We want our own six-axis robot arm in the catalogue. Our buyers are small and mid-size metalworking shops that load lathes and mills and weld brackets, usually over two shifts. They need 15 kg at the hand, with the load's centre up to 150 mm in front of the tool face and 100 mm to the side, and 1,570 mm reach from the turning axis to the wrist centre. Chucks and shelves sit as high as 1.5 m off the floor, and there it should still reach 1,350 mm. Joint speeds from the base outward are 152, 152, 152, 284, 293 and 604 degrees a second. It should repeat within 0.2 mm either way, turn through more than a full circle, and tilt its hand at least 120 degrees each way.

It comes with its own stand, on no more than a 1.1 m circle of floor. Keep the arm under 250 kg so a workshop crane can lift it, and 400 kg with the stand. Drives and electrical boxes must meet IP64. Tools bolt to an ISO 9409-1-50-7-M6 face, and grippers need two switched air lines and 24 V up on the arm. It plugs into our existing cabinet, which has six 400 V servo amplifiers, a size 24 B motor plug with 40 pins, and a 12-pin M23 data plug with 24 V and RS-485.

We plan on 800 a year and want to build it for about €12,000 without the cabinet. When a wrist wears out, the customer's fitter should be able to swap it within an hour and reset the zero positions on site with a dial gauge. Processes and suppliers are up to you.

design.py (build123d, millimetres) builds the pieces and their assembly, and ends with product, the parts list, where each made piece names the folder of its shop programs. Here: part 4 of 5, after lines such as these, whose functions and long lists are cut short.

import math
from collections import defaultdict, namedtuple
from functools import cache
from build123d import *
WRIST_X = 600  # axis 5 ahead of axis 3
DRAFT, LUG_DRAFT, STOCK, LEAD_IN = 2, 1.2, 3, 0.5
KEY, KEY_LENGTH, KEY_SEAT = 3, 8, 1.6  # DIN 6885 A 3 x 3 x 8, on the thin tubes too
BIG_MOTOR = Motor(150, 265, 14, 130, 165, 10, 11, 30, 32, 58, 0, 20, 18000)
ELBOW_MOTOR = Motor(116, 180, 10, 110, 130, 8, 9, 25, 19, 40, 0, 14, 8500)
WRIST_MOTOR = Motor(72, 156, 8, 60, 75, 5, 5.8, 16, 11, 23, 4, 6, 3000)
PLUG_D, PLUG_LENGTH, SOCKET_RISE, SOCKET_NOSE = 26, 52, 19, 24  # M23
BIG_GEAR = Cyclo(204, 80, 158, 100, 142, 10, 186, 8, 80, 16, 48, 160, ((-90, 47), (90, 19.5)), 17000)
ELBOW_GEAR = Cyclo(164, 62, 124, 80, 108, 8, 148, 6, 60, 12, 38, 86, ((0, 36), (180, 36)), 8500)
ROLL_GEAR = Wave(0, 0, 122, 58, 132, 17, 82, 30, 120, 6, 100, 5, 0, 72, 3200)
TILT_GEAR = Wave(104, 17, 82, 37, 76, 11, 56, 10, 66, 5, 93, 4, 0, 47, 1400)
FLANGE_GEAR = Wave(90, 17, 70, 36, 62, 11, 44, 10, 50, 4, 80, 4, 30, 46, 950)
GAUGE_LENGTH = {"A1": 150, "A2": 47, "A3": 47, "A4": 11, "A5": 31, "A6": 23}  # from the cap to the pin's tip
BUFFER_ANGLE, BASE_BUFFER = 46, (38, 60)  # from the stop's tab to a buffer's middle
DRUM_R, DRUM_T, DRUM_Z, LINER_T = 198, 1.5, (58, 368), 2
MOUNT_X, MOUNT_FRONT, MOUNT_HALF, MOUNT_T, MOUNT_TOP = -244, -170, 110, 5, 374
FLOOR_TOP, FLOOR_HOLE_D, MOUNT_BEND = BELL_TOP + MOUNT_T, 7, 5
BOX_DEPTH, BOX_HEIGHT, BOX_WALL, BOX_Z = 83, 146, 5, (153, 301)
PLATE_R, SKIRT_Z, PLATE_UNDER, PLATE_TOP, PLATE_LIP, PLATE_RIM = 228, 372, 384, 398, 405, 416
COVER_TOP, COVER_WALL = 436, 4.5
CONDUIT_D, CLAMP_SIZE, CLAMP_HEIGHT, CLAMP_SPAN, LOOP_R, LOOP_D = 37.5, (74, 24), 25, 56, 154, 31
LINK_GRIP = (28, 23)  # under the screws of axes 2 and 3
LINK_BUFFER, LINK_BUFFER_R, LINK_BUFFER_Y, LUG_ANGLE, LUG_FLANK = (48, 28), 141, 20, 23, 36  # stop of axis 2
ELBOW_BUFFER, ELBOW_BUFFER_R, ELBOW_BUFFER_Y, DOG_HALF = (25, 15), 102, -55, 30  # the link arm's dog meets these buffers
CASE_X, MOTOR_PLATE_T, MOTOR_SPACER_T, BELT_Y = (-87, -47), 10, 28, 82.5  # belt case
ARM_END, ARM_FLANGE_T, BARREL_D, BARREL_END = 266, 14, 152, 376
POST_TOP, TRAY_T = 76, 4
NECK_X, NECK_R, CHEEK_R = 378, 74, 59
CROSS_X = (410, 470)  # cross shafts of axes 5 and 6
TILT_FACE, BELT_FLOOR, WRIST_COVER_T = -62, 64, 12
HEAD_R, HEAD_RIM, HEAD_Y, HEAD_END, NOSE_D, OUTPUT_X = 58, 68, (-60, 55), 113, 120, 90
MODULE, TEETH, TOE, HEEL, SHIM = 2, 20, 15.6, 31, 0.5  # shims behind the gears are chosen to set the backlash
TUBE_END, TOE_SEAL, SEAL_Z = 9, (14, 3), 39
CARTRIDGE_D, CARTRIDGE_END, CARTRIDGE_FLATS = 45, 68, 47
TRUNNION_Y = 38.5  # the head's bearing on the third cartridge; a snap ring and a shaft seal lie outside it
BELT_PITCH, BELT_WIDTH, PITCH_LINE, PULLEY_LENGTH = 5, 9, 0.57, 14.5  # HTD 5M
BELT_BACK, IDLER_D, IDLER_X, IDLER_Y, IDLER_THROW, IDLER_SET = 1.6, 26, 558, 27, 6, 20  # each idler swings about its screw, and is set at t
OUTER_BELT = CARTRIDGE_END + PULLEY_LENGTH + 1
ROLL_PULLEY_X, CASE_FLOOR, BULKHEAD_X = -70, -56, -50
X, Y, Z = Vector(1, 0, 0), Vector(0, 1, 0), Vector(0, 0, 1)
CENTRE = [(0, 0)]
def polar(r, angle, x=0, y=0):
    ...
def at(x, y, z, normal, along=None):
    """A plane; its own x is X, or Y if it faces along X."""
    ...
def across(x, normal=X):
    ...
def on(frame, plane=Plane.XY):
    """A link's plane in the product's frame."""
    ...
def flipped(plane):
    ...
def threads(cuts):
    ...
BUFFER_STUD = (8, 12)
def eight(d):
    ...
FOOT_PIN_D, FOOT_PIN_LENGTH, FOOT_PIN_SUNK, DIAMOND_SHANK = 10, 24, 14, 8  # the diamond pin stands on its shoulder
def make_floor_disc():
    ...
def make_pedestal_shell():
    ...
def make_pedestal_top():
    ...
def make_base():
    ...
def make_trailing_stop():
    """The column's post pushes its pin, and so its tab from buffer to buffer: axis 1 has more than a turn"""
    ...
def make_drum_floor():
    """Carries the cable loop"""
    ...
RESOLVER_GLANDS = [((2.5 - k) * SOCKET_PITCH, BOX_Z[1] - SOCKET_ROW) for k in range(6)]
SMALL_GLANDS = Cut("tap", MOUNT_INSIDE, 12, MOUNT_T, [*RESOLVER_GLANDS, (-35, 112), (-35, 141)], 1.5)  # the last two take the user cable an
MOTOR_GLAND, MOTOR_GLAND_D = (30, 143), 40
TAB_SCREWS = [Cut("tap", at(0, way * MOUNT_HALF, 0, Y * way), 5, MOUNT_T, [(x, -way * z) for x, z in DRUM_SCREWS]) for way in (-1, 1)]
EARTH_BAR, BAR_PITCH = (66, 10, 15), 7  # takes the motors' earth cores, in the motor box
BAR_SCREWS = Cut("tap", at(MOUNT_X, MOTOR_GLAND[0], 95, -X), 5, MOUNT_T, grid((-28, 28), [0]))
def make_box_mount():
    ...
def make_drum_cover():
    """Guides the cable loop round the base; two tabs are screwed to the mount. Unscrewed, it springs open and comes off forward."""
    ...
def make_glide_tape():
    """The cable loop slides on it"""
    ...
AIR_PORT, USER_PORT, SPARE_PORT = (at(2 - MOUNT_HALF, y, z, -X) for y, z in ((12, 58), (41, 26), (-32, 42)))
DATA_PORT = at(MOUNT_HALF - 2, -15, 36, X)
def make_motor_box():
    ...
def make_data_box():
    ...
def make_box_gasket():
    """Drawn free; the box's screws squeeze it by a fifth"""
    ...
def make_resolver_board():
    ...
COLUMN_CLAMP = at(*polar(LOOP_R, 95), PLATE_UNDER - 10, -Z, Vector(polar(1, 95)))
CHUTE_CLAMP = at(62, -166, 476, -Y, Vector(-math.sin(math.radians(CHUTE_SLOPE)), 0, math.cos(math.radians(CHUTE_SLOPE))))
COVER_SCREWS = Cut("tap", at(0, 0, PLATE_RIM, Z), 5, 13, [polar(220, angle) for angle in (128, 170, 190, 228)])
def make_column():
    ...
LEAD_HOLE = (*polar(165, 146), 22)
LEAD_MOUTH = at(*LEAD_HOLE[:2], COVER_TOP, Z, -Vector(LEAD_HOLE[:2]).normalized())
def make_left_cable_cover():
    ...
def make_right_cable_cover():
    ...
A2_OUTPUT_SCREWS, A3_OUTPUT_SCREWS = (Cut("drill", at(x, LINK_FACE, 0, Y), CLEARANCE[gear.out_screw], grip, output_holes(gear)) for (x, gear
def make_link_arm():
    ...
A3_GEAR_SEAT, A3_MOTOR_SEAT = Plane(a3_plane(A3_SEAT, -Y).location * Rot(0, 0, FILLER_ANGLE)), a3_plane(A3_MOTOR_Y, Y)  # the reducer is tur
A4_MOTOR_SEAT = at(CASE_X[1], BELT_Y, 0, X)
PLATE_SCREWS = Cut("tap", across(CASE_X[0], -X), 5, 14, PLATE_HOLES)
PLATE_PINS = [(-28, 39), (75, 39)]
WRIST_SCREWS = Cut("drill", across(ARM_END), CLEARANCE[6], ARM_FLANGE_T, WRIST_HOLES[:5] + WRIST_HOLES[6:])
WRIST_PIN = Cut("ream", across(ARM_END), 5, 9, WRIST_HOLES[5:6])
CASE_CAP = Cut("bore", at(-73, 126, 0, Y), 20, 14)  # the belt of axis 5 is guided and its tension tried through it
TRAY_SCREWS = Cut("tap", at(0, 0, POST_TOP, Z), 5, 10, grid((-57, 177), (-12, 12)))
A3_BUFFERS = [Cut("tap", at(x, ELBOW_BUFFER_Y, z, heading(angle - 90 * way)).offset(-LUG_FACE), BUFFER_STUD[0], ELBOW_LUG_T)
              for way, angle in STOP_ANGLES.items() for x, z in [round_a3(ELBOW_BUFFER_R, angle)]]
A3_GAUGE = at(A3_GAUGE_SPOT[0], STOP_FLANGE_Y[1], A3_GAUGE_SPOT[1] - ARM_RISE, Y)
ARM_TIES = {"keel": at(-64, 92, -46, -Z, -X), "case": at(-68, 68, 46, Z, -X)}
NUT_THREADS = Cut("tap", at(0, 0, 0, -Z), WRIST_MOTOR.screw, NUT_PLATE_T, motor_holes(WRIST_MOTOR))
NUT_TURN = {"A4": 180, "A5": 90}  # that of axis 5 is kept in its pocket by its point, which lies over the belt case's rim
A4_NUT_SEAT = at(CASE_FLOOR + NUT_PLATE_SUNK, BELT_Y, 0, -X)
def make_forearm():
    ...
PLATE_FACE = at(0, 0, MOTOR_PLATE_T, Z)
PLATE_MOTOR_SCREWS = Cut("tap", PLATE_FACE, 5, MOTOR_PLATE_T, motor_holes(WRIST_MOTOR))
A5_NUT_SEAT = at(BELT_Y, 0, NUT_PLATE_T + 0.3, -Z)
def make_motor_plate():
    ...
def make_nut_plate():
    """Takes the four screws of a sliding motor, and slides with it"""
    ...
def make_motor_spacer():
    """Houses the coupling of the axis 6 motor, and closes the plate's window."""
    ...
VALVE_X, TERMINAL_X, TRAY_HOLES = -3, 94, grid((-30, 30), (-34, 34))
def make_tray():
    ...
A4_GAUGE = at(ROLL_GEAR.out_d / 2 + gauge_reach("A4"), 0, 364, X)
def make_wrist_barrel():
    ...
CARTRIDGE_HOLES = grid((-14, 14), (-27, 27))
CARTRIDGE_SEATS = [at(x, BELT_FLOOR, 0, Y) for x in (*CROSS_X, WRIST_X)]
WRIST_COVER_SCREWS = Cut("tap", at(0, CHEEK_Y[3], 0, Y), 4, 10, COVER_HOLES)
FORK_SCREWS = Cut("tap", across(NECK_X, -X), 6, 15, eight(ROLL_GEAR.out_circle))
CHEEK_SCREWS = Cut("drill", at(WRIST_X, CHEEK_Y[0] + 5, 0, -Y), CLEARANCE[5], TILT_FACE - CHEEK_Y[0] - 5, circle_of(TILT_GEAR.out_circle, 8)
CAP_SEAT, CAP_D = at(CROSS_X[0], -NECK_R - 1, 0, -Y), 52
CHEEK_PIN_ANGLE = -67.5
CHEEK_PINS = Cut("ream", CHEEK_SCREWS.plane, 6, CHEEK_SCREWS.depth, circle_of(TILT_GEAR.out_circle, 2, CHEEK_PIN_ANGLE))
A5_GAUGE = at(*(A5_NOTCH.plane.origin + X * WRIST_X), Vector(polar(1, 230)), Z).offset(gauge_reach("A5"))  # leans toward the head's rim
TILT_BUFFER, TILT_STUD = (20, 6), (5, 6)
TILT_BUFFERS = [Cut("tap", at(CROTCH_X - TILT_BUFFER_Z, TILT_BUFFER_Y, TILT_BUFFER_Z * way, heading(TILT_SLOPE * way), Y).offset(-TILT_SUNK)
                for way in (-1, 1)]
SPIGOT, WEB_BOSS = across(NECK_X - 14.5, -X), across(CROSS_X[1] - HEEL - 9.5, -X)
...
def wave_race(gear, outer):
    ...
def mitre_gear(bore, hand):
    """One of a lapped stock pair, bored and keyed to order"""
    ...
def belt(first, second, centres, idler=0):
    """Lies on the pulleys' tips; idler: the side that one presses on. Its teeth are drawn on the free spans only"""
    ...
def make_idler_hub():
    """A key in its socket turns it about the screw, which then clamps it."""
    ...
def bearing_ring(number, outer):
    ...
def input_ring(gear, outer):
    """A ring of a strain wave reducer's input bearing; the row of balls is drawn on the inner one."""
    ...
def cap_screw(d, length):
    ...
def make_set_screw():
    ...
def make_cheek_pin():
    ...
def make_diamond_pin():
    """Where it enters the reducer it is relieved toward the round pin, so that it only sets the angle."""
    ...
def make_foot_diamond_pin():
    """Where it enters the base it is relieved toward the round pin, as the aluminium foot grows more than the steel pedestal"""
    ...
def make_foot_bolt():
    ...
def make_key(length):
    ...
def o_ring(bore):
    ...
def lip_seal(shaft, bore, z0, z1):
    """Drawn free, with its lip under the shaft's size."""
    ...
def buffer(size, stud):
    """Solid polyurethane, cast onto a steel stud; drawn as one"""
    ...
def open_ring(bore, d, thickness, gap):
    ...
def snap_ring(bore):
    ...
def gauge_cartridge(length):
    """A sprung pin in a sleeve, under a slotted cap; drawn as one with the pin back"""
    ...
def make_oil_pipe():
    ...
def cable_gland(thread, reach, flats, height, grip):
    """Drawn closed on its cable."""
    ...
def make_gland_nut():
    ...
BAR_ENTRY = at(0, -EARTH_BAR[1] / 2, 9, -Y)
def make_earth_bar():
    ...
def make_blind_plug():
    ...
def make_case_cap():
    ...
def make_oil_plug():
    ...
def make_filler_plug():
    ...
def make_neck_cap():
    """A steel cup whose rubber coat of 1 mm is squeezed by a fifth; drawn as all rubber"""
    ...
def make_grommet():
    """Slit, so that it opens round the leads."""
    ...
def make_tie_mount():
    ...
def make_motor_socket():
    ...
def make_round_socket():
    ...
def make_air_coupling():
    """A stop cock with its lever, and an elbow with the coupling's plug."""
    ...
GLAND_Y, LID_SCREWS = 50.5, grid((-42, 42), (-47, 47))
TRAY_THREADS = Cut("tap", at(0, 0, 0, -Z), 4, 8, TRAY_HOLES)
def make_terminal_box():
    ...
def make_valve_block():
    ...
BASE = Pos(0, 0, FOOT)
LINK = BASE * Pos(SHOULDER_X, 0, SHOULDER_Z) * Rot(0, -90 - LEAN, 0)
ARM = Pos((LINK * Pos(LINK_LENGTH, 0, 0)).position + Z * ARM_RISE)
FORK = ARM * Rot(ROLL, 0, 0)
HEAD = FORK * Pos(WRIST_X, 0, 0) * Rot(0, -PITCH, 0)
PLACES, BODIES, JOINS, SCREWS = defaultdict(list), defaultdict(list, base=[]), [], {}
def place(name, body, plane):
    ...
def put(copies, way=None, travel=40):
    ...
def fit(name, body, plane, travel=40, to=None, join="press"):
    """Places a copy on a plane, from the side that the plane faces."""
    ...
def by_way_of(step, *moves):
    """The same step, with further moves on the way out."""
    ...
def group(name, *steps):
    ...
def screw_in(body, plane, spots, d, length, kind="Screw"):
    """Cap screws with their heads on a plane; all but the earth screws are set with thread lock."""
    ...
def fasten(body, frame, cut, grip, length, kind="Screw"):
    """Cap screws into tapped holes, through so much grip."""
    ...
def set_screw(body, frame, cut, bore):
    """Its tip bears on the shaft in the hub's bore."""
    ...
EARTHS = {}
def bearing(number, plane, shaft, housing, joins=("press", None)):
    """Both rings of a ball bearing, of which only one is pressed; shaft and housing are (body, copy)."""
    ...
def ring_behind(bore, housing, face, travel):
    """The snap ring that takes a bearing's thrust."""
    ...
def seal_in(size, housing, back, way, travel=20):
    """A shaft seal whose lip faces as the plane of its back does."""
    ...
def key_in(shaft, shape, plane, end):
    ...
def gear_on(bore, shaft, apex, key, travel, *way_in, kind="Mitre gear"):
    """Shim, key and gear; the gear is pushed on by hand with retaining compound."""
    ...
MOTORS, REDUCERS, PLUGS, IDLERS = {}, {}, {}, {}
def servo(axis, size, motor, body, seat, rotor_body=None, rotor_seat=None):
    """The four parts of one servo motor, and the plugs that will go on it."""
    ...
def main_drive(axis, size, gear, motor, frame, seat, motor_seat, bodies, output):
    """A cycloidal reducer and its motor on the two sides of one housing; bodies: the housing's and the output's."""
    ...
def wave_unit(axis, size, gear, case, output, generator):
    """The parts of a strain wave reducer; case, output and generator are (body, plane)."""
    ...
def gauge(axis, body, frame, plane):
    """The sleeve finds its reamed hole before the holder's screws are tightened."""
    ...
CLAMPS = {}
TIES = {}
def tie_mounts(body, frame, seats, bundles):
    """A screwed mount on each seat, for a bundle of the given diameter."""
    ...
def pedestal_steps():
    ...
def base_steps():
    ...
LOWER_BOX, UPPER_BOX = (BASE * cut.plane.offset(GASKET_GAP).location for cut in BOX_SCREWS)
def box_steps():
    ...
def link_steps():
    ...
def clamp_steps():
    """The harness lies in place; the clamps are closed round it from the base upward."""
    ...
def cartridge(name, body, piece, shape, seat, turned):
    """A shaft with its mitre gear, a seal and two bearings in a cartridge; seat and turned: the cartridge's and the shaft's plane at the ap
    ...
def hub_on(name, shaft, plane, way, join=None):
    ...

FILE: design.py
def cross_pulley_on(shaft, shape, turned, start):
    """A screw in the shaft's end clamps it against the bearing."""
    return [hub_on("Cross pulley", shaft, flipped(turned.offset(start + PULLEY_LENGTH)), turned.z_dir), fit("End washer", shaft[0], turned.offset(start + PULLEY_SEAT)),
            fasten(shaft[0], turned.location, end_thread(shape), 1.7, 10)]


def nested_pulley_on(name, shaft, plane, number, seat, within):
    """A bonded pulley; the bearing of the shaft within is pressed onto its seat in it beforehand."""
    copy = hub_on(name, shaft, plane, None, "glue")["put"][0]
    rings = bearing(number, seat, within, (shaft[0], copy), ("glue", "press"))
    return [group(name.lower(), put(copy), put(rings, seat.z_dir)), put(f"@{name.lower()}", seat.z_dir, 60)]


def idler(axis, way, post):
    """An eccentric roller on a spacer; it is swung in against the belt's back."""
    foot = Plane(FORK * IDLER_SCREWS.plane.location * Pos(0, way * IDLER_Y))
    IDLERS[axis] = seat = Plane(foot.location * Rot(0, 0, -way * IDLER_SET) * Pos(-IDLER_THROW, 0, post))
    return [fit(f"Idler spacer {post}", "fork", foot),
            {"put": [place("Idler hub", "fork", seat), place("Idler roller", f"{axis} idler", seat)], "path": [foot.y_dir * way, seat.z_dir * 40]},
            screw_in("fork", foot.offset(post + 10), CENTRE, 4, post + 15)]


MIDDLE_LINE = on(FORK, at(0, 0, 0, X, Z))


def wrist_steps():
    fork, head, line, arm = on(FORK), on(HEAD), on(FORK, across(0)), on(ARM, across(0))
    left, nose, half_tooth = fork.y_dir, on(HEAD, across(0)), (0, 0, 180 / TEETH)
    seats = [on(FORK, seat).offset(-BELT_FLOOR) for seat in CARTRIDGE_SEATS]
    tilt = on(HEAD, at(0, 0, 0, Y))
    turned = [Plane(seat.location * Rot(*half_tooth)) for seat in (*seats[:2], tilt)]
    in_fork, in_head = ("fork", place("Wrist fork", "fork", fork)), ("head", place("Wrist head", "head", head))
    middle, inner = ("A5 tube", place("Middle stub", "A5 tube", MIDDLE_LINE)), ("A6 rotor", place("Inner stub", "A6 rotor", line))
    through, last = ("A5 input", place("Tilt shaft", "A5 input", tilt)), ("A6 input", place("Flange shaft", "A6 input", nose))
    pinions = [gear_on(17, middle, flipped(MIDDLE_LINE.offset(CROSS_X[0])), key_in(middle, MIDDLE_STUB, MIDDLE_LINE, 0), 22.4, left * 130, kind="Left mitre gear"),
               gear_on(10, inner, flipped(line.offset(CROSS_X[1])), key_in(inner, INNER_STUB, line, 0), 18.8, left * 130),
               gear_on(10, last, nose, key_in(last, FLANGE_SHAFT, nose, 0), 19, left * 90)]
    (cross5, first), (cross6, second), (hollow, third) = (
        cartridge(f"{body} cartridge", body, piece, shape, seat, plane) for (body, piece, shape), seat, plane in
        zip((("A5 cross", "Cross shaft", CROSS_SHAFT), ("A6 cross", "Short cross shaft", SHORT_SHAFT), ("A6 hollow", "Hollow shaft", HOLLOW_SHAFT)), seats, turned))
    tilt_face, flange_face, roll_face = tilt.offset(TILT_FACE), flipped(nose.offset(OUTPUT_X)), on(ARM, across(NECK_X, -X))
    trunnion = bearing(6809, tilt.offset(TRUNNION_Y), ("fork", "Bearing cartridge-3"), in_head, (None, "press"))
    return [
        first, second, third,
        group("flange shaft", put(last[1]), put(bearing(6900, nose.offset(HEEL), last, in_head), -nose.z_dir), key_in(last, FLANGE_SHAFT, nose, 1)),
        group("head", put(in_head[1]), put("@flange shaft", nose.z_dir, 110), ring_behind(22, in_head, nose.offset(HEEL + 6), 90), *pinions[2],
              put(trunnion, left), ring_behind(58, in_head, tilt.offset(TRUNNION_Y + 7), 20), seal_in("45x58x7", in_head, flipped(tilt.offset(HEAD_Y[1] - LEAD_IN)), left),
              put(wave_unit("A6", "Flange", FLANGE_GEAR, ("head", flange_face), ("flange", flange_face), (last[0], flange_face)), nose.z_dir, 75), fasten("head", HEAD, FLANGE_GEAR_SCREWS, 8, 16),
              set_screw(last[0], flange_face, generator_screw(FLANGE_GEAR), FLANGE_GEAR.bore),
              fit("Seal ring", "head", nose), fasten("head", HEAD, NOSE_SCREWS, 5.5, 12, "Painted screw"), fit("Lip seal", "head", nose.offset(123), to="Seal ring-1"),
              fit("Tool flange", "flange", nose, 45), screw_in("flange", nose.offset(OUTPUT_X + TOOL_GRIP), eight(FLANGE_GEAR.out_circle), 4, 30), fasten("flange", nose.location, TOOL_SCREWS, 0, 10),
              put(wave_unit("A5", "Tilt", TILT_GEAR, ("head", tilt_face), ("fork", seats[2].offset(TILT_FACE)), (through[0], tilt_face)), -left, 50), fasten("head", HEAD, TILT_SCREWS, 8, 16),
              *gauge("A6", "head", HEAD, A6_GAUGE)),
        group("tilt shaft", put(through[1]), key_in(through, TILT_SHAFT, tilt, 0)),
        group("inner stub", put(inner[1]), put(bearing(6700, line.offset(STUB_BEARING_X), inner, middle, ("glue", None)), -X, 45)),
        group("middle stub", put(middle[1]), put(bearing(6903, line.offset(CROSS_X[0] - HEEL - 7), middle, in_fork), X), seal_in("10x14x3", middle, line.offset(TUBE_FRONT - TOE_SEAL[1]), X)),
        group("wrist", put(in_fork[1]),
              put(bearing(6900, line.offset(CROSS_X[1] - HEEL - 6), inner, in_fork, ("glue", "press")), -X, 80), ring_behind(22, in_fork, flipped(line.offset(CROSS_X[1] - HEEL - 6)), 75),
              put("@middle stub", -X), ring_behind(30, in_fork, flipped(line.offset(CROSS_X[0] - HEEL - 7)), 70), seal_in("20x30x5", in_fork, line.offset(SPIGOT.origin.X + LEAD_IN), -X, 65), *pinions[0],
              put("@inner stub", -X, 155), *pinions[1], by_way_of(fit("Circlip", inner[0], line.offset(CROSS_X[1] - TOE), 15, inner[1], "snap"), left * 110),
              *(fit("Tilt buffer", "fork", on(FORK, cut.plane), 10) for cut in TILT_BUFFERS), put("@head", X, 130),
              put("@tilt shaft", left, 140), set_screw(through[0], tilt_face, generator_screw(TILT_GEAR), TILT_GEAR.bore), *(fit("Oil plug", "head", on(HEAD, plug.plane)) for plug in HEAD_PLUGS),
              *(step for body, seat in zip((cross5, cross6, hollow), seats) for step in (put(f"@{body[0]} cartridge", left, 100), screw_in("fork", seat.offset(CARTRIDGE_END), CARTRIDGE_HOLES, 4, 10))),
              *(fit(name, "fork", Plane(FORK * CHEEK_PINS.plane.location * Pos(*spot, -30) * Rot(0, 0, CHEEK_PIN_ANGLE)), to=in_fork[1])
                for name, spot in zip(("Cheek pin", "Diamond pin"), CHEEK_PINS.spots)),
              screw_in("fork", on(FORK, CHEEK_SCREWS.plane), CHEEK_SCREWS.spots, 5, 30, "Painted screw"),
              *nested_pulley_on("Tube pulley", hollow, turned[2].offset(CARTRIDGE_END), 6900, turned[2].offset(CARTRIDGE_END + TUBE_PULLEY.bores[0][1]), through),
              fit("A6 wrist belt", "fork", seats[1].offset(CARTRIDGE_END + 2.75)), *cross_pulley_on(cross6, SHORT_SHAFT, turned[1], CARTRIDGE_END), *idler("A6", 1, 5),
              fit("Shim 10", through[0], tilt.offset(OUTER_BELT)), key_in(through, TILT_SHAFT, tilt, 1), hub_on("Tilt pulley", through, tilt.offset(OUTER_BELT + SHIM), left),
              set_screw(through[0], tilt.offset(OUTER_BELT + SHIM), *pulley_screws(TILT_PULLEY), pulley_bore(TILT_PULLEY)),
              fit("A5 wrist belt", "fork", seats[0].offset(OUTER_BELT + 2.75)), *cross_pulley_on(cross5, CROSS_SHAFT, turned[0], OUTER_BELT), *idler("A5", -1, 20),
              fit("Wrist cover", "fork", on(FORK, WRIST_COVER_SCREWS.plane)), fasten("fork", FORK, WRIST_COVER_SCREWS, COVER_GRIP, 16),
              fit("Neck cap", "fork", on(FORK, CAP_SEAT), to=in_fork[1]), fit("Oil plug", "fork", on(FORK, FORK_PLUG.plane)), *gauge("A5", "fork", FORK, A5_GAUGE),
              put(bearing(6704, line.offset(STUB_BEARING_X), middle, ("A4 tube", None), ("glue", None)), -X, 45),
              hub_on("Inner sleeve", inner, line, -X, "glue"), hub_on("Middle sleeve", middle, MIDDLE_LINE, -X, "glue"),
              put(wave_unit("A4", "Roll", ROLL_GEAR, ("forearm", roll_face), ("fork", on(FORK, across(NECK_X, -X))), ("A4 tube", roll_face)), -X, 120), fasten("fork", FORK, FORK_SCREWS, ROLL_GEAR.plate, 30),
              put(place("Wrist barrel", "forearm", arm), -X, 120), fasten("forearm", roll_face.location, ROLL_CASE_SCREWS, 12, 20), *gauge("A4", "forearm", arm.location, A4_GAUGE))]


TRAY = ARM * Pos(0, 0, POST_TOP)
VALVE, TERMINALS = (TRAY * Pos(x, 0, TRAY_T) for x in (VALVE_X, TERMINAL_X))


def forearm_steps():
    output, line, rolled = on(LINK, A3_OUTPUT_SCREWS.plane), on(ARM, across(0)), on(FORK, across(0))
    outer, middle, inner = ((body, place(name, body, plane)) for name, body, plane in (("Outer tube", "A4 tube", line), ("Middle tube", "A5 tube", MIDDLE_LINE), ("Inner shaft", "A6 rotor", rolled)))
    seat4, line_back, in_arm = on(ARM, A4_MOTOR_SEAT), flipped(line), ("forearm", "Forearm-1")
    seat5, seat6 = (on(ARM, at(x, y, 0, -X, -Z)) for x, y in ((A5_MOTOR_X, BELT_Y), (A6_MOTOR_X, 0)))
    plate, roll_motor = ARM * PLATE_SCREWS.plane.location, servo("A4", "Wrist", WRIST_MOTOR, "forearm", seat4)
    rear = flipped(MIDDLE_LINE.offset(ROLL_PULLEY_X))
    nut4, nut5 = (Plane(frame * seat.location * Rot(0, 0, NUT_TURN[axis])) for axis, frame, seat in (("A4", ARM, A4_NUT_SEAT), ("A5", plate, A5_NUT_SEAT)))
    return [
        # all hubs on motor shafts are shrunk on at the bench, against a setting gauge on the motor's flange
        group("A5 motor", put(servo("A5", "Wrist", WRIST_MOTOR, "forearm", seat5)), hub_on("Motor pulley", ("A5 rotor", MOTORS["A5"][1]), flipped(seat5).offset(9.5), X, "press")),
        group("A4 motor", put(roll_motor), hub_on("Motor pulley", ("A4 rotor", MOTORS["A4"][1]), flipped(seat4).offset(9.5), -X, "press")),
        group("A6 motor", put(servo("A6", "Wrist", WRIST_MOTOR, "forearm", seat6, rotor_seat=on(FORK, at(A6_MOTOR_X, 0, 0, -X, -Y)))),
              hub_on("Coupling", ("A6 rotor", MOTORS["A6"][1]), rolled.offset(A6_MOTOR_X + 5), X, "press")),
        group("inner shaft", put(inner[1]), put(bearing(6700, rolled.offset(STEADY_X), inner, middle, ("glue", None)), -X, 175)),
        group("motor plate", put(place("Motor plate", "forearm", on(plate))), fit("Nut plate", "forearm", nut5)),
        group("tray", put(place("Tray", "forearm", on(TRAY))),
              *(step for name, frame in (("Valve block", VALVE), ("Terminal box", TERMINALS)) for step in (fit(name, "forearm", on(frame)), fasten("forearm", frame, TRAY_THREADS, TRAY_T, 10)))),
        group("forearm", put(place("Forearm", "forearm", on(ARM))), *tie_mounts("forearm", ARM, ARM_TIES, (16, 6)),
              *main_drive("A3", "Elbow", ELBOW_GEAR, ELBOW_MOTOR, ARM, A3_GEAR_SEAT, A3_MOTOR_SEAT, ("forearm", "link arm"), output),
              *(fit("Small buffer", "forearm", on(ARM, cut.plane), 16) for cut in A3_BUFFERS), *gauge("A3", "forearm", ARM, A3_GAUGE),
              fit("Plate pin", "forearm", Plane(ARM * WRIST_PIN.plane.location * Pos(*WRIST_PIN.spots[0], -8)), to="Forearm-1")),
        put("@forearm", Y, 60), screw_in("link arm", flipped(output).offset(LINK_GRIP[1]), A3_OUTPUT_SCREWS.spots, 8, 35, "Painted screw"),
        put(bearing(6806, line.offset(BULKHEAD_X), outer, in_arm, ("glue", "press")), -X, 70), ring_behind(42, in_arm, flipped(line.offset(BULKHEAD_X)), 60),
        put(outer[1], X, 340), key_in(outer, OUTER_TUBE, line, 0),
        fit("Nut plate", "forearm", nut4), put("@A4 motor", X), by_way_of(screw_in("forearm", seat4.offset(WRIST_MOTOR.plate), NUT_THREADS.spots, 5, 20), X * 160, Y * 120),
        put(place("A4 motor belt", "forearm", line.offset(ROLL_PULLEY_X + 1.5)), -X, 60),
        *nested_pulley_on("Roll pulley", outer, line.offset(ROLL_PULLEY_X - 1), 6904, flipped(line.offset(ROLL_PULLEY_X + 9)), middle),
        put(middle[1], -X, 370), put("@inner shaft", -X, 390),
        key_in(middle, MIDDLE_TUBE, MIDDLE_LINE, 0), hub_on("Rear pulley", middle, rear, -X), set_screw(middle[0], rear, *pulley_screws(REAR_PULLEY), pulley_bore(REAR_PULLEY)),
        key_in(inner, INNER_SHAFT, rolled, 0), put(place("A5 motor belt", "forearm", line.offset(ROLL_PULLEY_X - 14)), -X, 60),
        *(fit("Plate pin", "forearm", Plane(plate * Pos(*spot, -8)), to="Forearm-1") for spot in PLATE_PINS),
        put("@motor plate", -X), fasten("forearm", ARM, PLATE_SCREWS, 4.5, 16),
        put("@A5 motor", -X, 60), screw_in("forearm", seat5.offset(WRIST_MOTOR.plate), NUT_THREADS.spots, 5, 20),
        fit("Case cap", "forearm", on(ARM, CASE_CAP.plane), 12, "Forearm-1"), fit("Motor spacer", "forearm", on(plate, PLATE_FACE)),
        put("@A6 motor", -X, 45), fasten("forearm", plate, PLATE_MOTOR_SCREWS, WRIST_MOTOR.plate + MOTOR_SPACER_T, 45),
        # the wrist goes on, and comes off, as a unit: flange, head and fork are turned by hand until each spline enters
        put("@wrist", X, 60), *(by_way_of(screw_in("forearm", line_back.offset(ARM_FLANGE_T - ARM_END), [(y, -z)], 6, 25, "Painted screw"), Vector(0, y, z)) for y, z in WRIST_SCREWS.spots),
        put("@tray", Z), fasten("forearm", ARM, TRAY_SCREWS, TRAY_T, 12)]

def cover_steps():
    return [group("drum", put(place("Drum cover", "base", on(BASE))), fit("Glide tape", "base", on(BASE), 300, "Drum cover-1", "glue")),
            {"put": ["@drum"], "in_place": "opened"}, *(fasten("base", BASE, cut, DRUM_T, 6) for cut in TAB_SCREWS),
            by_way_of(fit("Left cable cover", "column", on(BASE), 5), LEAD_MOUTH.x_dir * -130), fit("Grommet", "column", on(BASE, LEAD_MOUTH), 12),
            put(place("Right cable cover", "column", on(BASE)), CHUTE_CLAMP.x_dir, 120),
            by_way_of(fasten("column", BASE, COVER_SCREWS, COVER_TOP - 6 - PLATE_RIM, 25, "Painted screw"), Z * 10, X * -300)]


ORANGE, BLACK = "#e2681c paint", "#1c1c1e paint"
ORDER = [*pedestal_steps(), *base_steps(), *link_steps(), *wrist_steps(), *forearm_steps(),
         *(put(copy, mouth.z_dir, 14) for pair in PLUGS.values() for copy, mouth in pair), *clamp_steps(), *box_steps(), *cover_steps()]


# ================================================================ Wiring
# The cabinet holds the fuses, the six amplifiers and the two-channel stop circuit, which cuts the drives and lets the brakes close.
# Motor socket: three phases for each motor (400 V; A1 and A2 7 A, A3 4 A, wrist 1.7 A), and its brake (24 V, 0.4 to 0.9 A).
# Data socket: 24 V 0.3 A and RS-485 for the resolver board, whose sockets J1 to J6 serve the resolvers and winding sensors.
# The socket's leading earth contact bonds its shell, the motor box, the mount with its earth bar, and the link arm. All six motors' earth cores end on that bar, none on a pin;
# column and forearm are earthed through their motors' bare flanges. Behind the glands every lead has a service loop, so that a box is lifted off and unplugged with the glands tight.
# Each motor and resolver cable's screen ends all round in its gland at the base and in its plug's shell at the motor.
# User socket and air coupling: 24 V 0.2 A for the terminal box and 6 bar for the valves on the forearm.
POWER = {"A1": (1, 7, 0.9), "A2": (1, 7, 0.9), "A3": (0.75, 4, 0.6), "A4": (0.5, 1.7, 0.4), "A5": (0.5, 1.7, 0.4), "A6": (0.5, 1.7, 0.4)}  # mm2, motor and brake amps


def points(frame, *spots):
    return [list((frame * Pos(*spot)).position) for spot in spots]


def plug_end(axis, which):
    copy, mouth = PLUGS[axis][which]
    return {"on": MOTORS[axis][0], "drawn": copy, "by": ("M23 6", "M23 12")[which], "at": mouth.offset(PLUG_LENGTH).origin, "out": mouth.z_dir, "keyed": "labelled and cut to length"}


def end_on(copy, by, frame, plane, **more):
    plane = on(frame, plane)
    return {"on": copy, "by": by, "at": plane.origin, "out": plane.z_dir, **more}


def hold(frame, x, y, z, along, **how):
    return {"at": points(frame, (x, y, z))[0], "along": along, **how}


def socket_back(x, y):
    return at(x, y, BOX_DEPTH - 14, -Z)


def power_cores(k, axis):
    """Net, the core's number at the base, the motor's pin, colour and amps."""
    _, amps, brake = POWER[axis]
    power = [("U", "black", amps), ("V", "brown", amps), ("PE", "green-yellow", 0), ("BRAKE+", "red", brake), ("BRAKE-", "blue", brake), ("W", "grey", amps)]
    return [[net if net == "PE" else f"{axis} {net}", str(6 * k + pin), str(pin), colour, load] for pin, (net, colour, load) in enumerate(power, 1)]


def stripped_cores(k, axis):
    """Jacket and screen end in the gland; the cores go on to the socket and the earth bar."""
    return [[net, f"earth bar.{k + 1}" if net == "PE" else f"motors.{number}", f"jackets.{number}", f"{POWER[axis][0]} mm2 {colour} flex 600 V", load] for net, number, _, colour, load in power_cores(k, axis)]


def motor_cables(k, axis):
    signals = zip(("EXC_P", "EXC_N", *(f"{coil}{k + 1}_{end}" for coil in ("SIN", "COS") for end in "PN"), f"TEMP{k + 1}", "GND"), (10, 7, 1, 2, 11, 12, 8, 9), ("white", "brown", "green", "yellow", "grey", "pink", "blue", "red"))
    return [{"kind": f"6x{POWER[axis][0]} screened robot cable, grey, 600 V", "from": "jackets", "to": f"{axis} power", "cores": power_cores(k, axis)},
            {"kind": "4x2x0.14 twisted pair screened robot cable, grey", "from": f"J{k + 1}", "to": f"{axis} resolver",
             "cores": [[net, str(pin), str(contact), colour, 0.03] for pin, (net, contact, colour) in enumerate(signals, 1)]}]


def service_loop(y, z):
    """One turn of a resolver lead in the data box, from its gland to its socket."""
    return points(BASE, *((MOUNT_X - depth, y + aside, z + rise) for depth, aside, rise in ((20, 6, 22), (24, 24, 58), (30, 0, 84), (36, -24, 58), (40, -6, 22))))


def arm_harness():
    low, high = FLOOR_TOP + CLAMP_HEIGHT, COLUMN_CLAMP.origin.Z - CLAMP_HEIGHT
    loop = points(BASE, *((*polar(LOOP_R - 4, angle), z) for angle, z in ((80, low), (40, low), (0, low + 5), (-30, low + 45), (-40, (low + high) / 2), (-30, high - 50), (0, high - 12), (50, high - 5))))
    conduit = "conduit 28"
    entries = [("Motor gland-1", MOTOR_GLAND), *((f"Small gland-{k}", spot) for k, spot in enumerate(SMALL_GLANDS.spots, 1))]
    glands = {f"gland {k}": hold(BASE, MOUNT_X + 20, *spot, X, by=copy) for k, (copy, spot) in enumerate(entries)}
    return {
        "name": "Arm", "after": "Motor plug-12",
        "ends": {**{f"{axis} {name}": plug_end(axis, which) for axis in POWER for which, name in enumerate(("power", "resolver"))},
                 **{f"J{k}": {"board": "Resolver board-1", "ref": f"J{k}", "keyed": "each faces its own gland", "fitted_in_place": True} for k in range(1, 7)},
                 "motors": end_on("Motor box-1", "heavy-duty 40", LOWER_BOX, socket_back(-5, 0), drawn="Motor socket-1", amps=16, fitted_in_place=True),
                 "jackets": hold(BASE, MOUNT_X, *MOTOR_GLAND, -X, by="strip"), "earth bar": end_on("Earth bar-1", "ferrule", BASE * BAR_SCREWS.plane.location, BAR_ENTRY, row=Y, pitch=BAR_PITCH),
                 "base earth": EARTHS["base"], "link earth": EARTHS["link arm"],
                 "user": end_on("Motor box-1", "M23 12", LOWER_BOX, flipped(USER_PORT).offset(14), drawn="Round socket-1", fitted_in_place=True),
                 "air": end_on("Air coupling-1", "fitting", LOWER_BOX, flipped(AIR_PORT).offset(14)),
                 "terminals": end_on("Terminal box-1", "screw", TERMINALS, at(70, 36, 20, X), pitch=2),
                 "valves": end_on("Valve block-1", "fitting", VALVE, at(34, 26, 60, Z))},
        "holds": {**CLAMPS, **TIES, **glands, "fan": hold(BASE, -182, 20, 190, Z), "split": hold(BASE, *polar(158, 112), high, Vector(polar(1, 200))),
                  "outlet": hold(BASE, *LEAD_HOLE[:2], COVER_TOP - 8, Z)},
        "runs": [{"via": ["floor", 200, "gland 0"], "cover": "ties"}, ["gland 0", 20, "jackets"], ["jackets", 85, "earth bar"],
                 {"via": ["jackets", 260, *points(BASE, (-272, 52, 143), (-278, 84, 162), (-282, 70, 198), (-286, 28, 203), (-290, 0, 178)), "motors"], "cover": "ties"},
                 ["floor", 220, "base earth"], ["link", 390, "link earth"],
                 ["floor", 245, "gland 7", 135, "user"], ["floor", 250, "gland 8", 165, "air"],
                 {"via": ["floor", 195, "fan"], "cover": "ties"},
                 *(["fan", length, f"gland {k}", 255, *service_loop(*RESOLVER_GLANDS[k - 1]), f"J{k}"] for k, length in enumerate((120, 100, 100, 105, 125, 135), 1)),
                 {"via": ["floor", 940, *loop, "plate"], "cover": "sleeve"},
                 ["plate", 46, "split"], {"via": ["split", 130, "outlet"], "cover": "ties"}, ["outlet", 232, "A1 power"], ["outlet", 268, "A1 resolver"], ["outlet", 102, "well"],
                 {"via": ["well", 450, *points(BASE, (-120, -66, 486), (-92, -90, 545), (-30, -93, 572), (45, -91, 600), (90, -50, 622)), "tower"], "cover": "ties"},
                 ["tower", 325, "A2 power"], ["tower", 355, "A2 resolver"],
                 {"via": ["split", 565, *points(BASE, (*polar(163, 170), 356), (*polar(168, 215), 378), (-50, -172, 417)), "chute"], "cover": "sleeve"},
                 {"via": ["chute", 679, *points(BASE, (135, -180, 510), (200, -165, 545), (245, -148, 595), (258, -136, 655), (245, -130, 710), (200, -128, 752)), "link"], "cover": conduit},
                 {"via": ["link", 895, *points(ARM, (92, -147, -251), (34, -180, -199), (23, -197, -121), (68, -168, -59), (125, -105, -66), (155, -37, -115), (148, 38, -147), (126, 119, -142)), "elbow"], "cover": conduit},
                 ["elbow", 425, *points(ARM, (95, 180, 0), (42, 172, -45), (45, 115, -72), (68, 64, -88), (77, 60, -125)), "A3 power"],
                 ["elbow", 390, *points(ARM, (95, 172, -5), (55, 168, -45), (62, 115, -75), (90, 64, -100), (92, 58, -150)), "A3 resolver"],
                 {"via": ["elbow", 350, *points(ARM, (90, 195, 12), (30, 190, -25), (0, 130, -58)), "keel"], "cover": "sleeve"},
                 *(["elbow", length, *points(ARM, (80, 205, z + 20), (-10, 220, z + 10), (-45, 180, z)), end] for end, length, z in (("A4 power", 340, -15), ("A4 resolver", 360, 15))),
                 ["keel", 78, "A5 power"], ["keel", 85, "A5 resolver"], ["keel", 160, "A6 power"], ["keel", 165, "A6 resolver"],
                 ["elbow", 280, *points(ARM, (165, 140, 50), (205, 75, 92)), "terminals"],
                 ["elbow", 315, *points(ARM, (110, 130, 45), (30, 80, 60)), "case", 305, *points(ARM, (-108, 56, 84), (-108, 38, 125), (-80, 28, 158), (-36, 26, 174), (8, 26, 178)), "valves"]],
        "wires": [["PE", "base earth.1", "link earth.1", "2.5 mm2 green-yellow flex"], *(wire for k, axis in enumerate(POWER) for wire in stripped_cores(k, axis))],
        "cables": [*(cable for k, axis in enumerate(POWER) for cable in motor_cables(k, axis)),
                   {"kind": "3x0.34 screened robot cable, white", "from": "user", "to": "terminals", "cores": [["VALVE1", "1", "1", "brown", 0.1], ["VALVE2", "2", "2", "black", 0.1], ["0V", "3", "3", "blue", 0.2]]},
                   {"kind": "PU hose 6x4, blue", "d": 6, "from": "air", "to": "valves"}]}


def earth_harness(name, x, length):
    """From one of the motor socket's two earth terminals."""
    return {"name": f"Earth of the {name}", "after": EARTHS[name]["on"],
            "ends": {"socket": end_on("Motor socket-1", "ferrule", LOWER_BOX, socket_back(x, 0)), "screw": EARTHS[name]},
            "runs": [["socket", length, "screw"]], "wires": [["PE", "socket.1", "screw.1", "2.5 mm2 green-yellow"]]}


def data_harness():
    nets = (("+24V", "red", 0.3), ("GND", "black", 0.3), ("RS485_A", "white", 0.03), ("RS485_B", "blue", 0.03))
    return {"name": "Data", "after": "Round socket-2",
            "ends": {"J7": {"board": "Resolver board-1", "ref": "J7"}, "socket": end_on("Data box-1", "M23 12", UPPER_BOX, flipped(DATA_PORT).offset(14), drawn="Round socket-2")},
            "runs": [{"via": ["J7", 45, "socket"], "cover": "twisted"}],
            "wires": [[net, f"J7.{pin}", f"socket.{pin}", f"AWG24 {colour}", amps] for pin, (net, colour, amps) in enumerate(nets, 1)]}


def valve_harness(k, way):
    return {"name": f"Valve {k}",
            "ends": {"coil": end_on("Valve block-1", "screw", VALVE, at(-48, 26 * way, 57, -X), pitch=2), "box": end_on("Terminal box-1", "screw", TERMINALS, at(-58, GLAND_Y * way, 10, -X), pitch=2)},
            "runs": [["coil", 155, *points(VALVE, (-70, 42 * way, 36), (-40, 45.5 * way, 19)), "box"]],
            "cables": [{"kind": "2x0.34 cable", "from": "box", "to": "coil", "cores": [[f"VALVE{k}", "1", "1", "brown", 0.1], ["0V", "2", "2", "blue", 0.1]]}]}


def tool_hose():
    way = [((VALVE_X - 46, -38, POST_TOP + TRAY_T + 6), -X), ((-88, -58, 58), (-1, -0.3, -2)), ((-150, -62, 18), (-1, 0, -1)), ((-196, -68, -80), (-1, 0, -4))]
    for turn in range(4):
        a, b, y = 62 + 4 * turn, 126 + 7 * turn, 7 * turn - 64
        way += [((-158 + a * math.cos(t), y + t, -226 - 3 * turn + b * math.sin(t)), (-a * math.sin(t), 0, b * math.cos(t))) for t in (math.radians(45 * k - 180) for k in range(8))]
    return {"d": 6, "finish": "#4f7391 plastic", "through": [["forearm", *points(ARM, spot), Vector(along).normalized()] for spot, along in way]}


# ================================================================ Assembly
def copies(name, piece):
    return [location * piece for location in PLACES[name]]


def made(name, material, finish):
    return {name: {"folder": name.lower().replace(" ", "_"), "material": material, "finish": finish}}


def bought(what, grams, finish, material="steel", cuts=(), **more):
    return {"bought": what, "grams": round(grams, 1), "finish": finish, "material": material, **({"threads": threads(cuts)} if cuts else {}), **more}


def male(d, pitch, length):
    return [{"male": True, "d": d, "pitch": pitch, "from": [0, 0, 0], "to": [0, 0, -length]}]


def motor_pieces(size, motor, what):
    shares = (("stator", 0.66, BLACK), ("rotor", 0.22, "steel"), ("brake", 0.1, "zinc steel"), ("resolver", 0.02, "copper"))
    noses = [{"male": True, "d": 23, "pitch": 1, "from": mouth.offset(-9).origin, "to": mouth.origin} for mouth in sockets(motor)]
    return {f"{size} motor {part}": bought(what, motor.grams * share, finish, threads=noses * (part == "stator")) for part, share, finish in shares}


def cyclo_pieces(size, gear, what):
    shares = (("case", 0.42, ORANGE), ("output", 0.43, "steel"), ("input", 0.04, "steel"), ("bearing inner", 0.018, "chrome"), ("bearing outer", 0.025, "chrome"))
    return {**{f"{size} reducer {part}": bought(what, gear.grams * share, finish, cuts={"output": output_threads(gear), "case": port_threads(gear)}.get(part, ())) for part, share, finish in shares},
            **{f"{size} reducer {part} seal": bought(what, grams, "black rubber", "rubber NBR") for part, grams in (("output", 35), ("input", 15))},
            f"{size} O-ring": {"bought": f"ORING {gear.out_d - 8}x2", "material": "rubber NBR"}}


def wave_pieces(size, gear, what):
    tapped = {"wave generator": [generator_screw(gear)], "flexspline": wave_threads(gear)} if gear.flange else {"case": [ROLL_CASE_SCREWS]}
    shares = (("case", 0.46), ("flexspline", 0.33), ("wave generator", 0.1), ("bearing inner", 0.045), ("bearing outer", 0.055), ("input bearing inner", 0.003), ("input bearing outer", 0.007))
    return {**{f"{size} reducer {part}": bought(what, gear.grams * share, "steel", cuts=tapped.get(part, ())) for part, share in shares},
            **({f"{size} reducer output seal": bought(what, 8, "black rubber", "rubber FKM")} if gear.flange else {})}


def hinge(name, carrier, moves, plane, travel=None):
    return {"name": name, "type": "hinge", "on": carrier, "moves": moves, "at": plane.origin, "axis": plane.z_dir, **({"range": travel} if travel else {})}


def spindle(name, carrier, plane):
    return hinge(name, carrier, name, plane)


def couple(follows, drive, *between, **how):
    return {"follows": follows, "drive": drive, "between": between, **how}


def drive(axis, rated, peak, speed, **more):
    return {"joint": axis, "by": MOTORS[axis], "rated": rated, "peak": peak, "speed": speed, "brake": True, **more}


if __name__ == "__main__":
    assembly = Compound(children=[
        *copies("Floor disc", make_floor_disc()),  # Floor disc
        *copies("Pedestal shell", make_pedestal_shell()),  # Pedestal shell
        *copies("Pedestal top", make_pedestal_top()),  # Pedestal top
        *copies("Levelling stud", sleeve(0, 16, -50, 0)),  # Levelling stud
        *copies("Foot pin", sleeve(0, FOOT_PIN_D, 0, FOOT_PIN_LENGTH)),  # Foot pin
        *copies("Foot diamond pin", make_foot_diamond_pin()),  # Foot diamond pin
        *copies("Drum floor", make_drum_floor()),  # Drum floor
        *copies("Box mount", make_box_mount()),  # Box mount
        *copies("Motor gland", cable_gland(MOTOR_GLAND_D, 12, 46, 30, 23.4)),  # Motor gland
        *copies("Gland nut", make_gland_nut()),  # Gland nut
        *copies("Small gland", cable_gland(SMALL_GLANDS.size, 6, 15, 20, 6)),  # Small gland
        *copies("Earth lock washer", sleeve(5.3, 10, 0, 0.6)),  # Earth lock washer
        *copies("Earth bar", make_earth_bar()),  # Earth bar
        *copies("Column", make_column()),  # Column
        *copies("Stop pin", make_stop_pin()),  # Stop pin
        *copies("Tie mount", make_tie_mount()),  # Tie mount
        *copies("Main reducer input", cyclo_input(BIG_GEAR, MAIN_PINION)),  # Main reducer input
        *copies("Main pinion", make_main_pinion()),  # Main pinion
        *copies("Filler plug", make_filler_plug()),  # Filler plug
        *copies("Motor O-ring", o_ring(BIG_MOTOR.pilot)),  # Motor O-ring
        *copies("Main reducer output", cyclo_output(BIG_GEAR)),  # Main reducer output
        *copies("Main reducer case", cyclo_case(BIG_GEAR)),  # Main reducer case
        *copies("Main reducer output seal", lip_seal(BIG_GEAR.out_d, BIG_GEAR.out_d + 10, 5, 13)),  # Main reducer output seal
        *copies("Main reducer input seal", lip_seal(BIG_GEAR.input_d, BIG_GEAR.input_d + 14, BIG_GEAR.length - 8, BIG_GEAR.length - 1)),  # Main reducer input seal
        *copies("Main reducer bearing inner", cyclo_race(BIG_GEAR, outer=False)),  # Main reducer bearing inner
        *copies("Main reducer bearing outer", cyclo_race(BIG_GEAR, outer=True)),  # Main reducer bearing outer
        *copies("Main O-ring", o_ring(BIG_GEAR.out_d - 8)),  # Main O-ring
        *copies("Main motor stator", motor_stator(BIG_MOTOR)),  # Main motor stator
        *copies("Main motor brake", motor_insert(BIG_MOTOR, 0)),  # Main motor brake
        *copies("Main motor resolver", motor_insert(BIG_MOTOR, 2)),  # Main motor resolver
        *copies("Main motor rotor", motor_rotor(BIG_MOTOR)),  # Main motor rotor
        *copies("Motor plug", make_motor_plug()),  # Motor plug
        *copies("Conduit clamp", make_conduit_clamp()),  # Conduit clamp
        *copies("Drum cover", make_drum_cover()),  # Drum cover
        *copies("Glide tape", make_glide_tape()),  # Glide tape
        *copies("Base", make_base()),  # Base
        *copies("Base buffer", buffer(BASE_BUFFER, BUFFER_STUD)),  # Base buffer
        *copies("Washer M10", sleeve(10.5, 20, 0, 2)),  # Washer M10
        *copies("Trailing stop", make_trailing_stop()),  # Trailing stop
        *copies("Foot washer", sleeve(21, 37, 0, 3)),  # Foot washer
        *copies("Foot bolt", make_foot_bolt()),  # Foot bolt
        *copies("Loop clamp", make_loop_clamp()),  # Loop clamp
        *copies("Tapped clamp", make_tapped_clamp()),  # Tapped clamp
        *copies("Gauge holder", make_gauge_holder()),  # Gauge holder
        *copies("Gauge cartridge 150", gauge_cartridge(GAUGE_LENGTH["A1"])),  # Gauge cartridge 150
        *copies("Gauge cartridge 47", gauge_cartridge(GAUGE_LENGTH["A2"])),  # Gauge cartridge 47
        *copies("Gauge cartridge 31", gauge_cartridge(GAUGE_LENGTH["A5"])),  # Gauge cartridge 31
        *copies("Gauge cartridge 11", gauge_cartridge(GAUGE_LENGTH["A4"])),  # Gauge cartridge 11
        *copies("Gauge cartridge 23", gauge_cartridge(GAUGE_LENGTH["A6"])),  # Gauge cartridge 23
        *copies("Link arm", make_link_arm()),  # Link arm
        *copies("Large buffer", buffer(LINK_BUFFER, BUFFER_STUD)),  # Large buffer
        *copies("Painted washer M10", sleeve(10.5, 20, 0, 2)),  # Painted washer M10
        *copies("Wrist fork", make_wrist_fork()),  # Wrist fork
        *copies("Wrist head", make_wrist_head()),  # Wrist head
        *copies("Middle tube", make_middle_tube()),  # Middle tube
        *copies("Inner shaft", make_inner_shaft()),  # Inner shaft
        *copies("Middle stub", make_middle_stub()),  # Middle stub
        *copies("Inner stub", make_inner_stub()),  # Inner stub
        *copies("Middle sleeve", make_middle_sleeve()),  # Middle sleeve
        *copies("Inner sleeve", make_inner_sleeve()),  # Inner sleeve
        *copies("Left mitre gear 17", mitre_gear(17, hand=-1)),  # Left mitre gear 17
        *copies("Tilt shaft", make_tilt_shaft()),  # Tilt shaft
        *copies("Flange shaft", make_flange_shaft()),  # Flange shaft
        *copies("Mitre gear 17", mitre_gear(17, hand=1)),  # Mitre gear 17
        *copies("Mitre gear 10", mitre_gear(10, hand=-1)),  # Mitre gear 10
        *copies("Bearing cartridge", make_bearing_cartridge()),  # Bearing cartridge
        *copies("Cross shaft", make_cross_shaft()),  # Cross shaft
        *copies("Short cross shaft", make_short_cross_shaft()),  # Short cross shaft
        *copies("Shaft seal 20x26x4", lip_seal(20, 26.2, 0, 4)),  # Shaft seal 20x26x4
        *copies("Shaft seal 20x30x5", lip_seal(20, 30.2, 0, 5)),  # Shaft seal 20x30x5
        *copies("Shaft seal 10x14x3", lip_seal(10, 14.2, 0, 3)),  # Shaft seal 10x14x3
        *copies("Shaft seal 45x58x7", lip_seal(45, 58.2, 0, 7)),  # Shaft seal 45x58x7
        *copies("Shim 17", sleeve(17.1, 21, 0, SHIM)),  # Shim 17
        *copies("Shim 10", sleeve(10.1, 13.5, 0, SHIM)),  # Shim 10
        *copies("Snap ring 22", snap_ring(22)),  # Snap ring 22
        *copies("Snap ring 30", snap_ring(30)),  # Snap ring 30
        *copies("Snap ring 42", snap_ring(42)),  # Snap ring 42
        *copies("Snap ring 58", snap_ring(58)),  # Snap ring 58
        *copies("Circlip", open_ring(CIRCLIP_GROOVE.size[0], 13, 1, 2)),  # Circlip
        *copies("Key", make_key(KEY_LENGTH)),  # Key
        *copies("Long key", make_key(LONG_KEY)),  # Long key
        *copies("Set screw", make_set_screw()),  # Set screw
        *copies("Bearing 6903 inner", bearing_ring(6903, outer=False)),  # Bearing 6903 inner
        *copies("Bearing 6903 outer", bearing_ring(6903, outer=True)),  # Bearing 6903 outer
        *copies("Spacer", make_spacer()),  # Spacer
        *copies("Cartridge O-ring", o_ring(CARTRIDGE_GROOVE.size[0])),  # Cartridge O-ring
        *copies("Hollow shaft", make_hollow_shaft()),  # Hollow shaft
        *copies("Bearing 6809 inner", bearing_ring(6809, outer=False)),  # Bearing 6809 inner
        *copies("Bearing 6809 outer", bearing_ring(6809, outer=True)),  # Bearing 6809 outer
        *copies("Bearing 6900 inner", bearing_ring(6900, outer=False)),  # Bearing 6900 inner
        *copies("Bearing 6900 outer", bearing_ring(6900, outer=True)),  # Bearing 6900 outer
        *copies("Flange reducer wave generator", wave_generator(FLANGE_GEAR)),  # Flange reducer wave generator
        *copies("Flange reducer flexspline", wave_output(FLANGE_GEAR)),  # Flange reducer flexspline
        *copies("Flange reducer case", wave_case(FLANGE_GEAR)),  # Flange reducer case
        *copies("Flange reducer bearing inner", wave_race(FLANGE_GEAR, outer=False)),  # Flange reducer bearing inner
        *copies("Flange reducer bearing outer", wave_race(FLANGE_GEAR, outer=True)),  # Flange reducer bearing outer
        *copies("Flange reducer input bearing inner", input_ring(FLANGE_GEAR, outer=False)),  # Flange reducer input bearing inner
        *copies("Flange reducer input bearing outer", input_ring(FLANGE_GEAR, outer=True)),  # Flange reducer input bearing outer
        *copies("Flange reducer output seal", lip_seal(FLANGE_GEAR.out_d, FLANGE_GEAR.out_d + 7, 3.5, 8.5)),  # Flange reducer output seal
        *copies("Seal ring", make_seal_ring()),  # Seal ring
        *copies("Lip seal", lip_seal(80, 90.2, 0, 5)),  # Lip seal
        *copies("Tool flange", make_tool_flange()),  # Tool flange
        *copies("Tilt reducer wave generator", wave_generator(TILT_GEAR)),  # Tilt reducer wave generator
        *copies("Tilt reducer flexspline", wave_output(TILT_GEAR)),  # Tilt reducer flexspline
        *copies("Tilt reducer case", wave_case(TILT_GEAR)),  # Tilt reducer case
        *copies("Tilt reducer bearing inner", wave_race(TILT_GEAR, outer=False)),  # Tilt reducer bearing inner
        *copies("Tilt reducer bearing outer", wave_race(TILT_GEAR, outer=True)),  # Tilt reducer bearing outer
        *copies("Tilt reducer input bearing inner", input_ring(TILT_GEAR, outer=False)),  # Tilt reducer input bearing inner
        *copies("Tilt reducer input bearing outer", input_ring(TILT_GEAR, outer=True)),  # Tilt reducer input bearing outer
        *copies("Tilt reducer output seal", lip_seal(TILT_GEAR.out_d, TILT_GEAR.out_d + 7, 3.5, 8.5)),  # Tilt reducer output seal
        *copies("Oil plug", make_oil_plug()),  # Oil plug
        *copies("Outer tube", make_outer_tube()),  # Outer tube
        *copies("Tilt buffer", buffer(TILT_BUFFER, TILT_STUD)),  # Tilt buffer
        *copies("Cheek pin", make_cheek_pin()),  # Cheek pin
        *copies("Diamond pin", make_diamond_pin()),  # Diamond pin
        *copies("Bearing 6700 inner", bearing_ring(6700, outer=False)),  # Bearing 6700 inner
        *copies("Bearing 6700 outer", bearing_ring(6700, outer=True)),  # Bearing 6700 outer
        *copies("Bearing 6704 inner", bearing_ring(6704, outer=False)),  # Bearing 6704 inner
        *copies("Bearing 6704 outer", bearing_ring(6704, outer=True)),  # Bearing 6704 outer
        *copies("Bearing 6904 inner", bearing_ring(6904, outer=False)),  # Bearing 6904 inner
        *copies("Bearing 6904 outer", bearing_ring(6904, outer=True)),  # Bearing 6904 outer
        *copies("Tube pulley", make_tube_pulley()),  # Tube pulley
        *copies("A6 wrist belt", belt(CROSS_PULLEY, TUBE_PULLEY, WRIST_X - CROSS_X[1], idler=1)),  # A6 wrist belt
        *copies("Cross pulley", make_cross_pulley()),  # Cross pulley
        *copies("End washer", sleeve(4.3, 21, 0, 1.5)),  # End washer
        *copies("Idler spacer 5", sleeve(4.3, 10, 0, 5)),  # Idler spacer 5
        *copies("Idler hub", make_idler_hub()),  # Idler hub
        *copies("Idler roller", sleeve(19.1, IDLER_D, 0.3, 9.7)),  # Idler roller
        *copies("Tilt pulley", make_tilt_pulley()),  # Tilt pulley
        *copies("A5 wrist belt", belt(CROSS_PULLEY, TILT_PULLEY, WRIST_X - CROSS_X[0], idler=-1)),  # A5 wrist belt
        *copies("Idler spacer 20", sleeve(4.3, 10, 0, 20)),  # Idler spacer 20
        *copies("Wrist cover", make_wrist_cover()),  # Wrist cover
        *copies("Neck cap", make_neck_cap()),  # Neck cap
        *copies("Roll reducer wave generator", hollow_generator(ROLL_GEAR)),  # Roll reducer wave generator
        *copies("Roll reducer flexspline", wave_output(ROLL_GEAR)),  # Roll reducer flexspline
        *copies("Roll reducer case", wave_case(ROLL_GEAR)),  # Roll reducer case
        *copies("Roll reducer bearing inner", wave_race(ROLL_GEAR, outer=False)),  # Roll reducer bearing inner
        *copies("Roll reducer bearing outer", wave_race(ROLL_GEAR, outer=True)),  # Roll reducer bearing outer
        *copies("Roll reducer input bearing inner", input_ring(ROLL_GEAR, outer=False)),  # Roll reducer input bearing inner
        *copies("Roll reducer input bearing outer", input_ring(ROLL_GEAR, outer=True)),  # Roll reducer input bearing outer
        *copies("Wrist barrel", make_wrist_barrel()),  # Wrist barrel
        *copies("Wrist motor stator", motor_stator(WRIST_MOTOR)),  # Wrist motor stator
        *copies("Wrist motor brake", motor_insert(WRIST_MOTOR, 0)),  # Wrist motor brake
        *copies("Wrist motor resolver", motor_insert(WRIST_MOTOR, 2)),  # Wrist motor resolver
        *copies("Wrist motor rotor", motor_rotor(WRIST_MOTOR)),  # Wrist motor rotor
        *copies("Coupling", make_coupling()),  # Coupling
        *copies("Tray", make_tray()),  # Tray
        *copies("Valve block", make_valve_block()),  # Valve block
        *copies("Terminal box", make_terminal_box()),  # Terminal box
        *copies("Forearm", make_forearm()),  # Forearm
        *copies("Small buffer", buffer(ELBOW_BUFFER, BUFFER_STUD)),  # Small buffer
        *copies("Oil pipe", make_oil_pipe()),  # Oil pipe
        *copies("Case cap", make_case_cap()),  # Case cap
        *copies("Elbow reducer input", cyclo_input(ELBOW_GEAR, ELBOW_PINION)),  # Elbow reducer input
        *copies("Elbow pinion", make_elbow_pinion()),  # Elbow pinion
        *copies("Elbow reducer output", cyclo_output(ELBOW_GEAR)),  # Elbow reducer output
        *copies("Elbow reducer case", cyclo_case(ELBOW_GEAR)),  # Elbow reducer case
        *copies("Elbow reducer output seal", lip_seal(ELBOW_GEAR.out_d, ELBOW_GEAR.out_d + 10, 5, 13)),  # Elbow reducer output seal
        *copies("Elbow reducer input seal", lip_seal(ELBOW_GEAR.input_d, ELBOW_GEAR.input_d + 14, ELBOW_GEAR.length - 8, ELBOW_GEAR.length - 1)),  # Elbow reducer input seal
        *copies("Elbow reducer bearing inner", cyclo_race(ELBOW_GEAR, outer=False)),  # Elbow reducer bearing inner
        *copies("Elbow reducer bearing outer", cyclo_race(ELBOW_GEAR, outer=True)),  # Elbow reducer bearing outer
        *copies("Elbow O-ring", o_ring(ELBOW_GEAR.out_d - 8)),  # Elbow O-ring
        *copies("Elbow motor stator", motor_stator(ELBOW_MOTOR)),  # Elbow motor stator
        *copies("Elbow motor brake", motor_insert(ELBOW_MOTOR, 0)),  # Elbow motor brake
        *copies("Elbow motor resolver", motor_insert(ELBOW_MOTOR, 2)),  # Elbow motor resolver
        *copies("Elbow motor rotor", motor_rotor(ELBOW_MOTOR)),  # Elbow motor rotor
        *copies("Bearing 6806 inner", bearing_ring(6806, outer=False)),  # Bearing 6806 inner
        *copies("Bearing 6806 outer", bearing_ring(6806, outer=True)),  # Bearing 6806 outer
        *copies("Roll pulley", make_roll_pulley()),  # Roll pulley
        *copies("Rear pulley", make_rear_pulley()),  # Rear pulley
        *copies("A4 motor belt", belt(ROLL_PULLEY, MOTOR_PULLEY, BELT_Y)),  # A4 motor belt
        *copies("Motor pulley", make_motor_pulley()),  # Motor pulley
        *copies("A5 motor belt", belt(REAR_PULLEY, MOTOR_PULLEY, BELT_Y)),  # A5 motor belt
        *copies("Plate pin", sleeve(0, 5, 0, 16)),  # Plate pin
        *copies("Motor plate", make_motor_plate()),  # Motor plate
        *copies("Nut plate", make_nut_plate()),  # Nut plate
        *copies("Motor spacer", make_motor_spacer()),  # Motor spacer
        *copies("Motor box", make_motor_box()),  # Motor box
        *copies("Box gasket", make_box_gasket()),  # Box gasket
        *copies("Blind plug", make_blind_plug()),  # Blind plug
        *copies("Motor socket", make_motor_socket()),  # Motor socket
        *copies("Air coupling", make_air_coupling()),  # Air coupling
        *copies("Round socket", make_round_socket()),  # Round socket

        *copies("Data box", make_data_box()),  # Data box
        *copies("Resolver board", make_resolver_board()),  # Resolver board
        *copies("Left cable cover", make_left_cable_cover()),  # Left cable cover
        *copies("Grommet", make_grommet()),  # Grommet
        *copies("Right cable cover", make_right_cable_cover()),  # Right cable cover
        *copies("Screw M3x8", cap_screw(3, 8)),  # Screw M3x8
        *copies("Screw M4x10", cap_screw(4, 10)),  # Screw M4x10
        *copies("Painted screw M4x12", cap_screw(4, 12)),  # Painted screw M4x12
        *copies("Screw M4x16", cap_screw(4, 16)),  # Screw M4x16
        *copies("Screw M4x20", cap_screw(4, 20)),  # Screw M4x20
        *copies("Screw M4x30", cap_screw(4, 30)),  # Screw M4x30
        *copies("Screw M4x35", cap_screw(4, 35)),  # Screw M4x35
        *copies("Screw M5x6", cap_screw(5, 6)),  # Screw M5x6
        *copies("Earth screw M5x8", cap_screw(5, 8)),  # Earth screw M5x8
        *copies("Earth screw M5x20", cap_screw(5, 20)),  # Earth screw M5x20
        *copies("Screw M5x12", cap_screw(5, 12)),  # Screw M5x12
        *copies("Screw M5x16", cap_screw(5, 16)),  # Screw M5x16
        *copies("Screw M5x20", cap_screw(5, 20)),  # Screw M5x20
        *copies("Painted screw M5x25", cap_screw(5, 25)),  # Painted screw M5x25
        *copies("Painted screw M5x30", cap_screw(5, 30)),  # Painted screw M5x30
        *copies("Screw M5x45", cap_screw(5, 45)),  # Screw M5x45
        *copies("Screw M5x60", cap_screw(5, 60)),  # Screw M5x60
        *copies("Screw M6x10", cap_screw(6, 10)),  # Screw M6x10
        *copies("Screw M6x16", cap_screw(6, 16)),  # Screw M6x16
        *copies("Painted screw M6x25", cap_screw(6, 25)),  # Painted screw M6x25
        *copies("Screw M6x30", cap_screw(6, 30)),  # Screw M6x30
        *copies("Screw M6x45", cap_screw(6, 45)),  # Screw M6x45
        *copies("Painted screw M6x60", cap_screw(6, 60)),  # Painted screw M6x60
        *copies("Screw M6x60", cap_screw(6, 60)),  # Screw M6x60
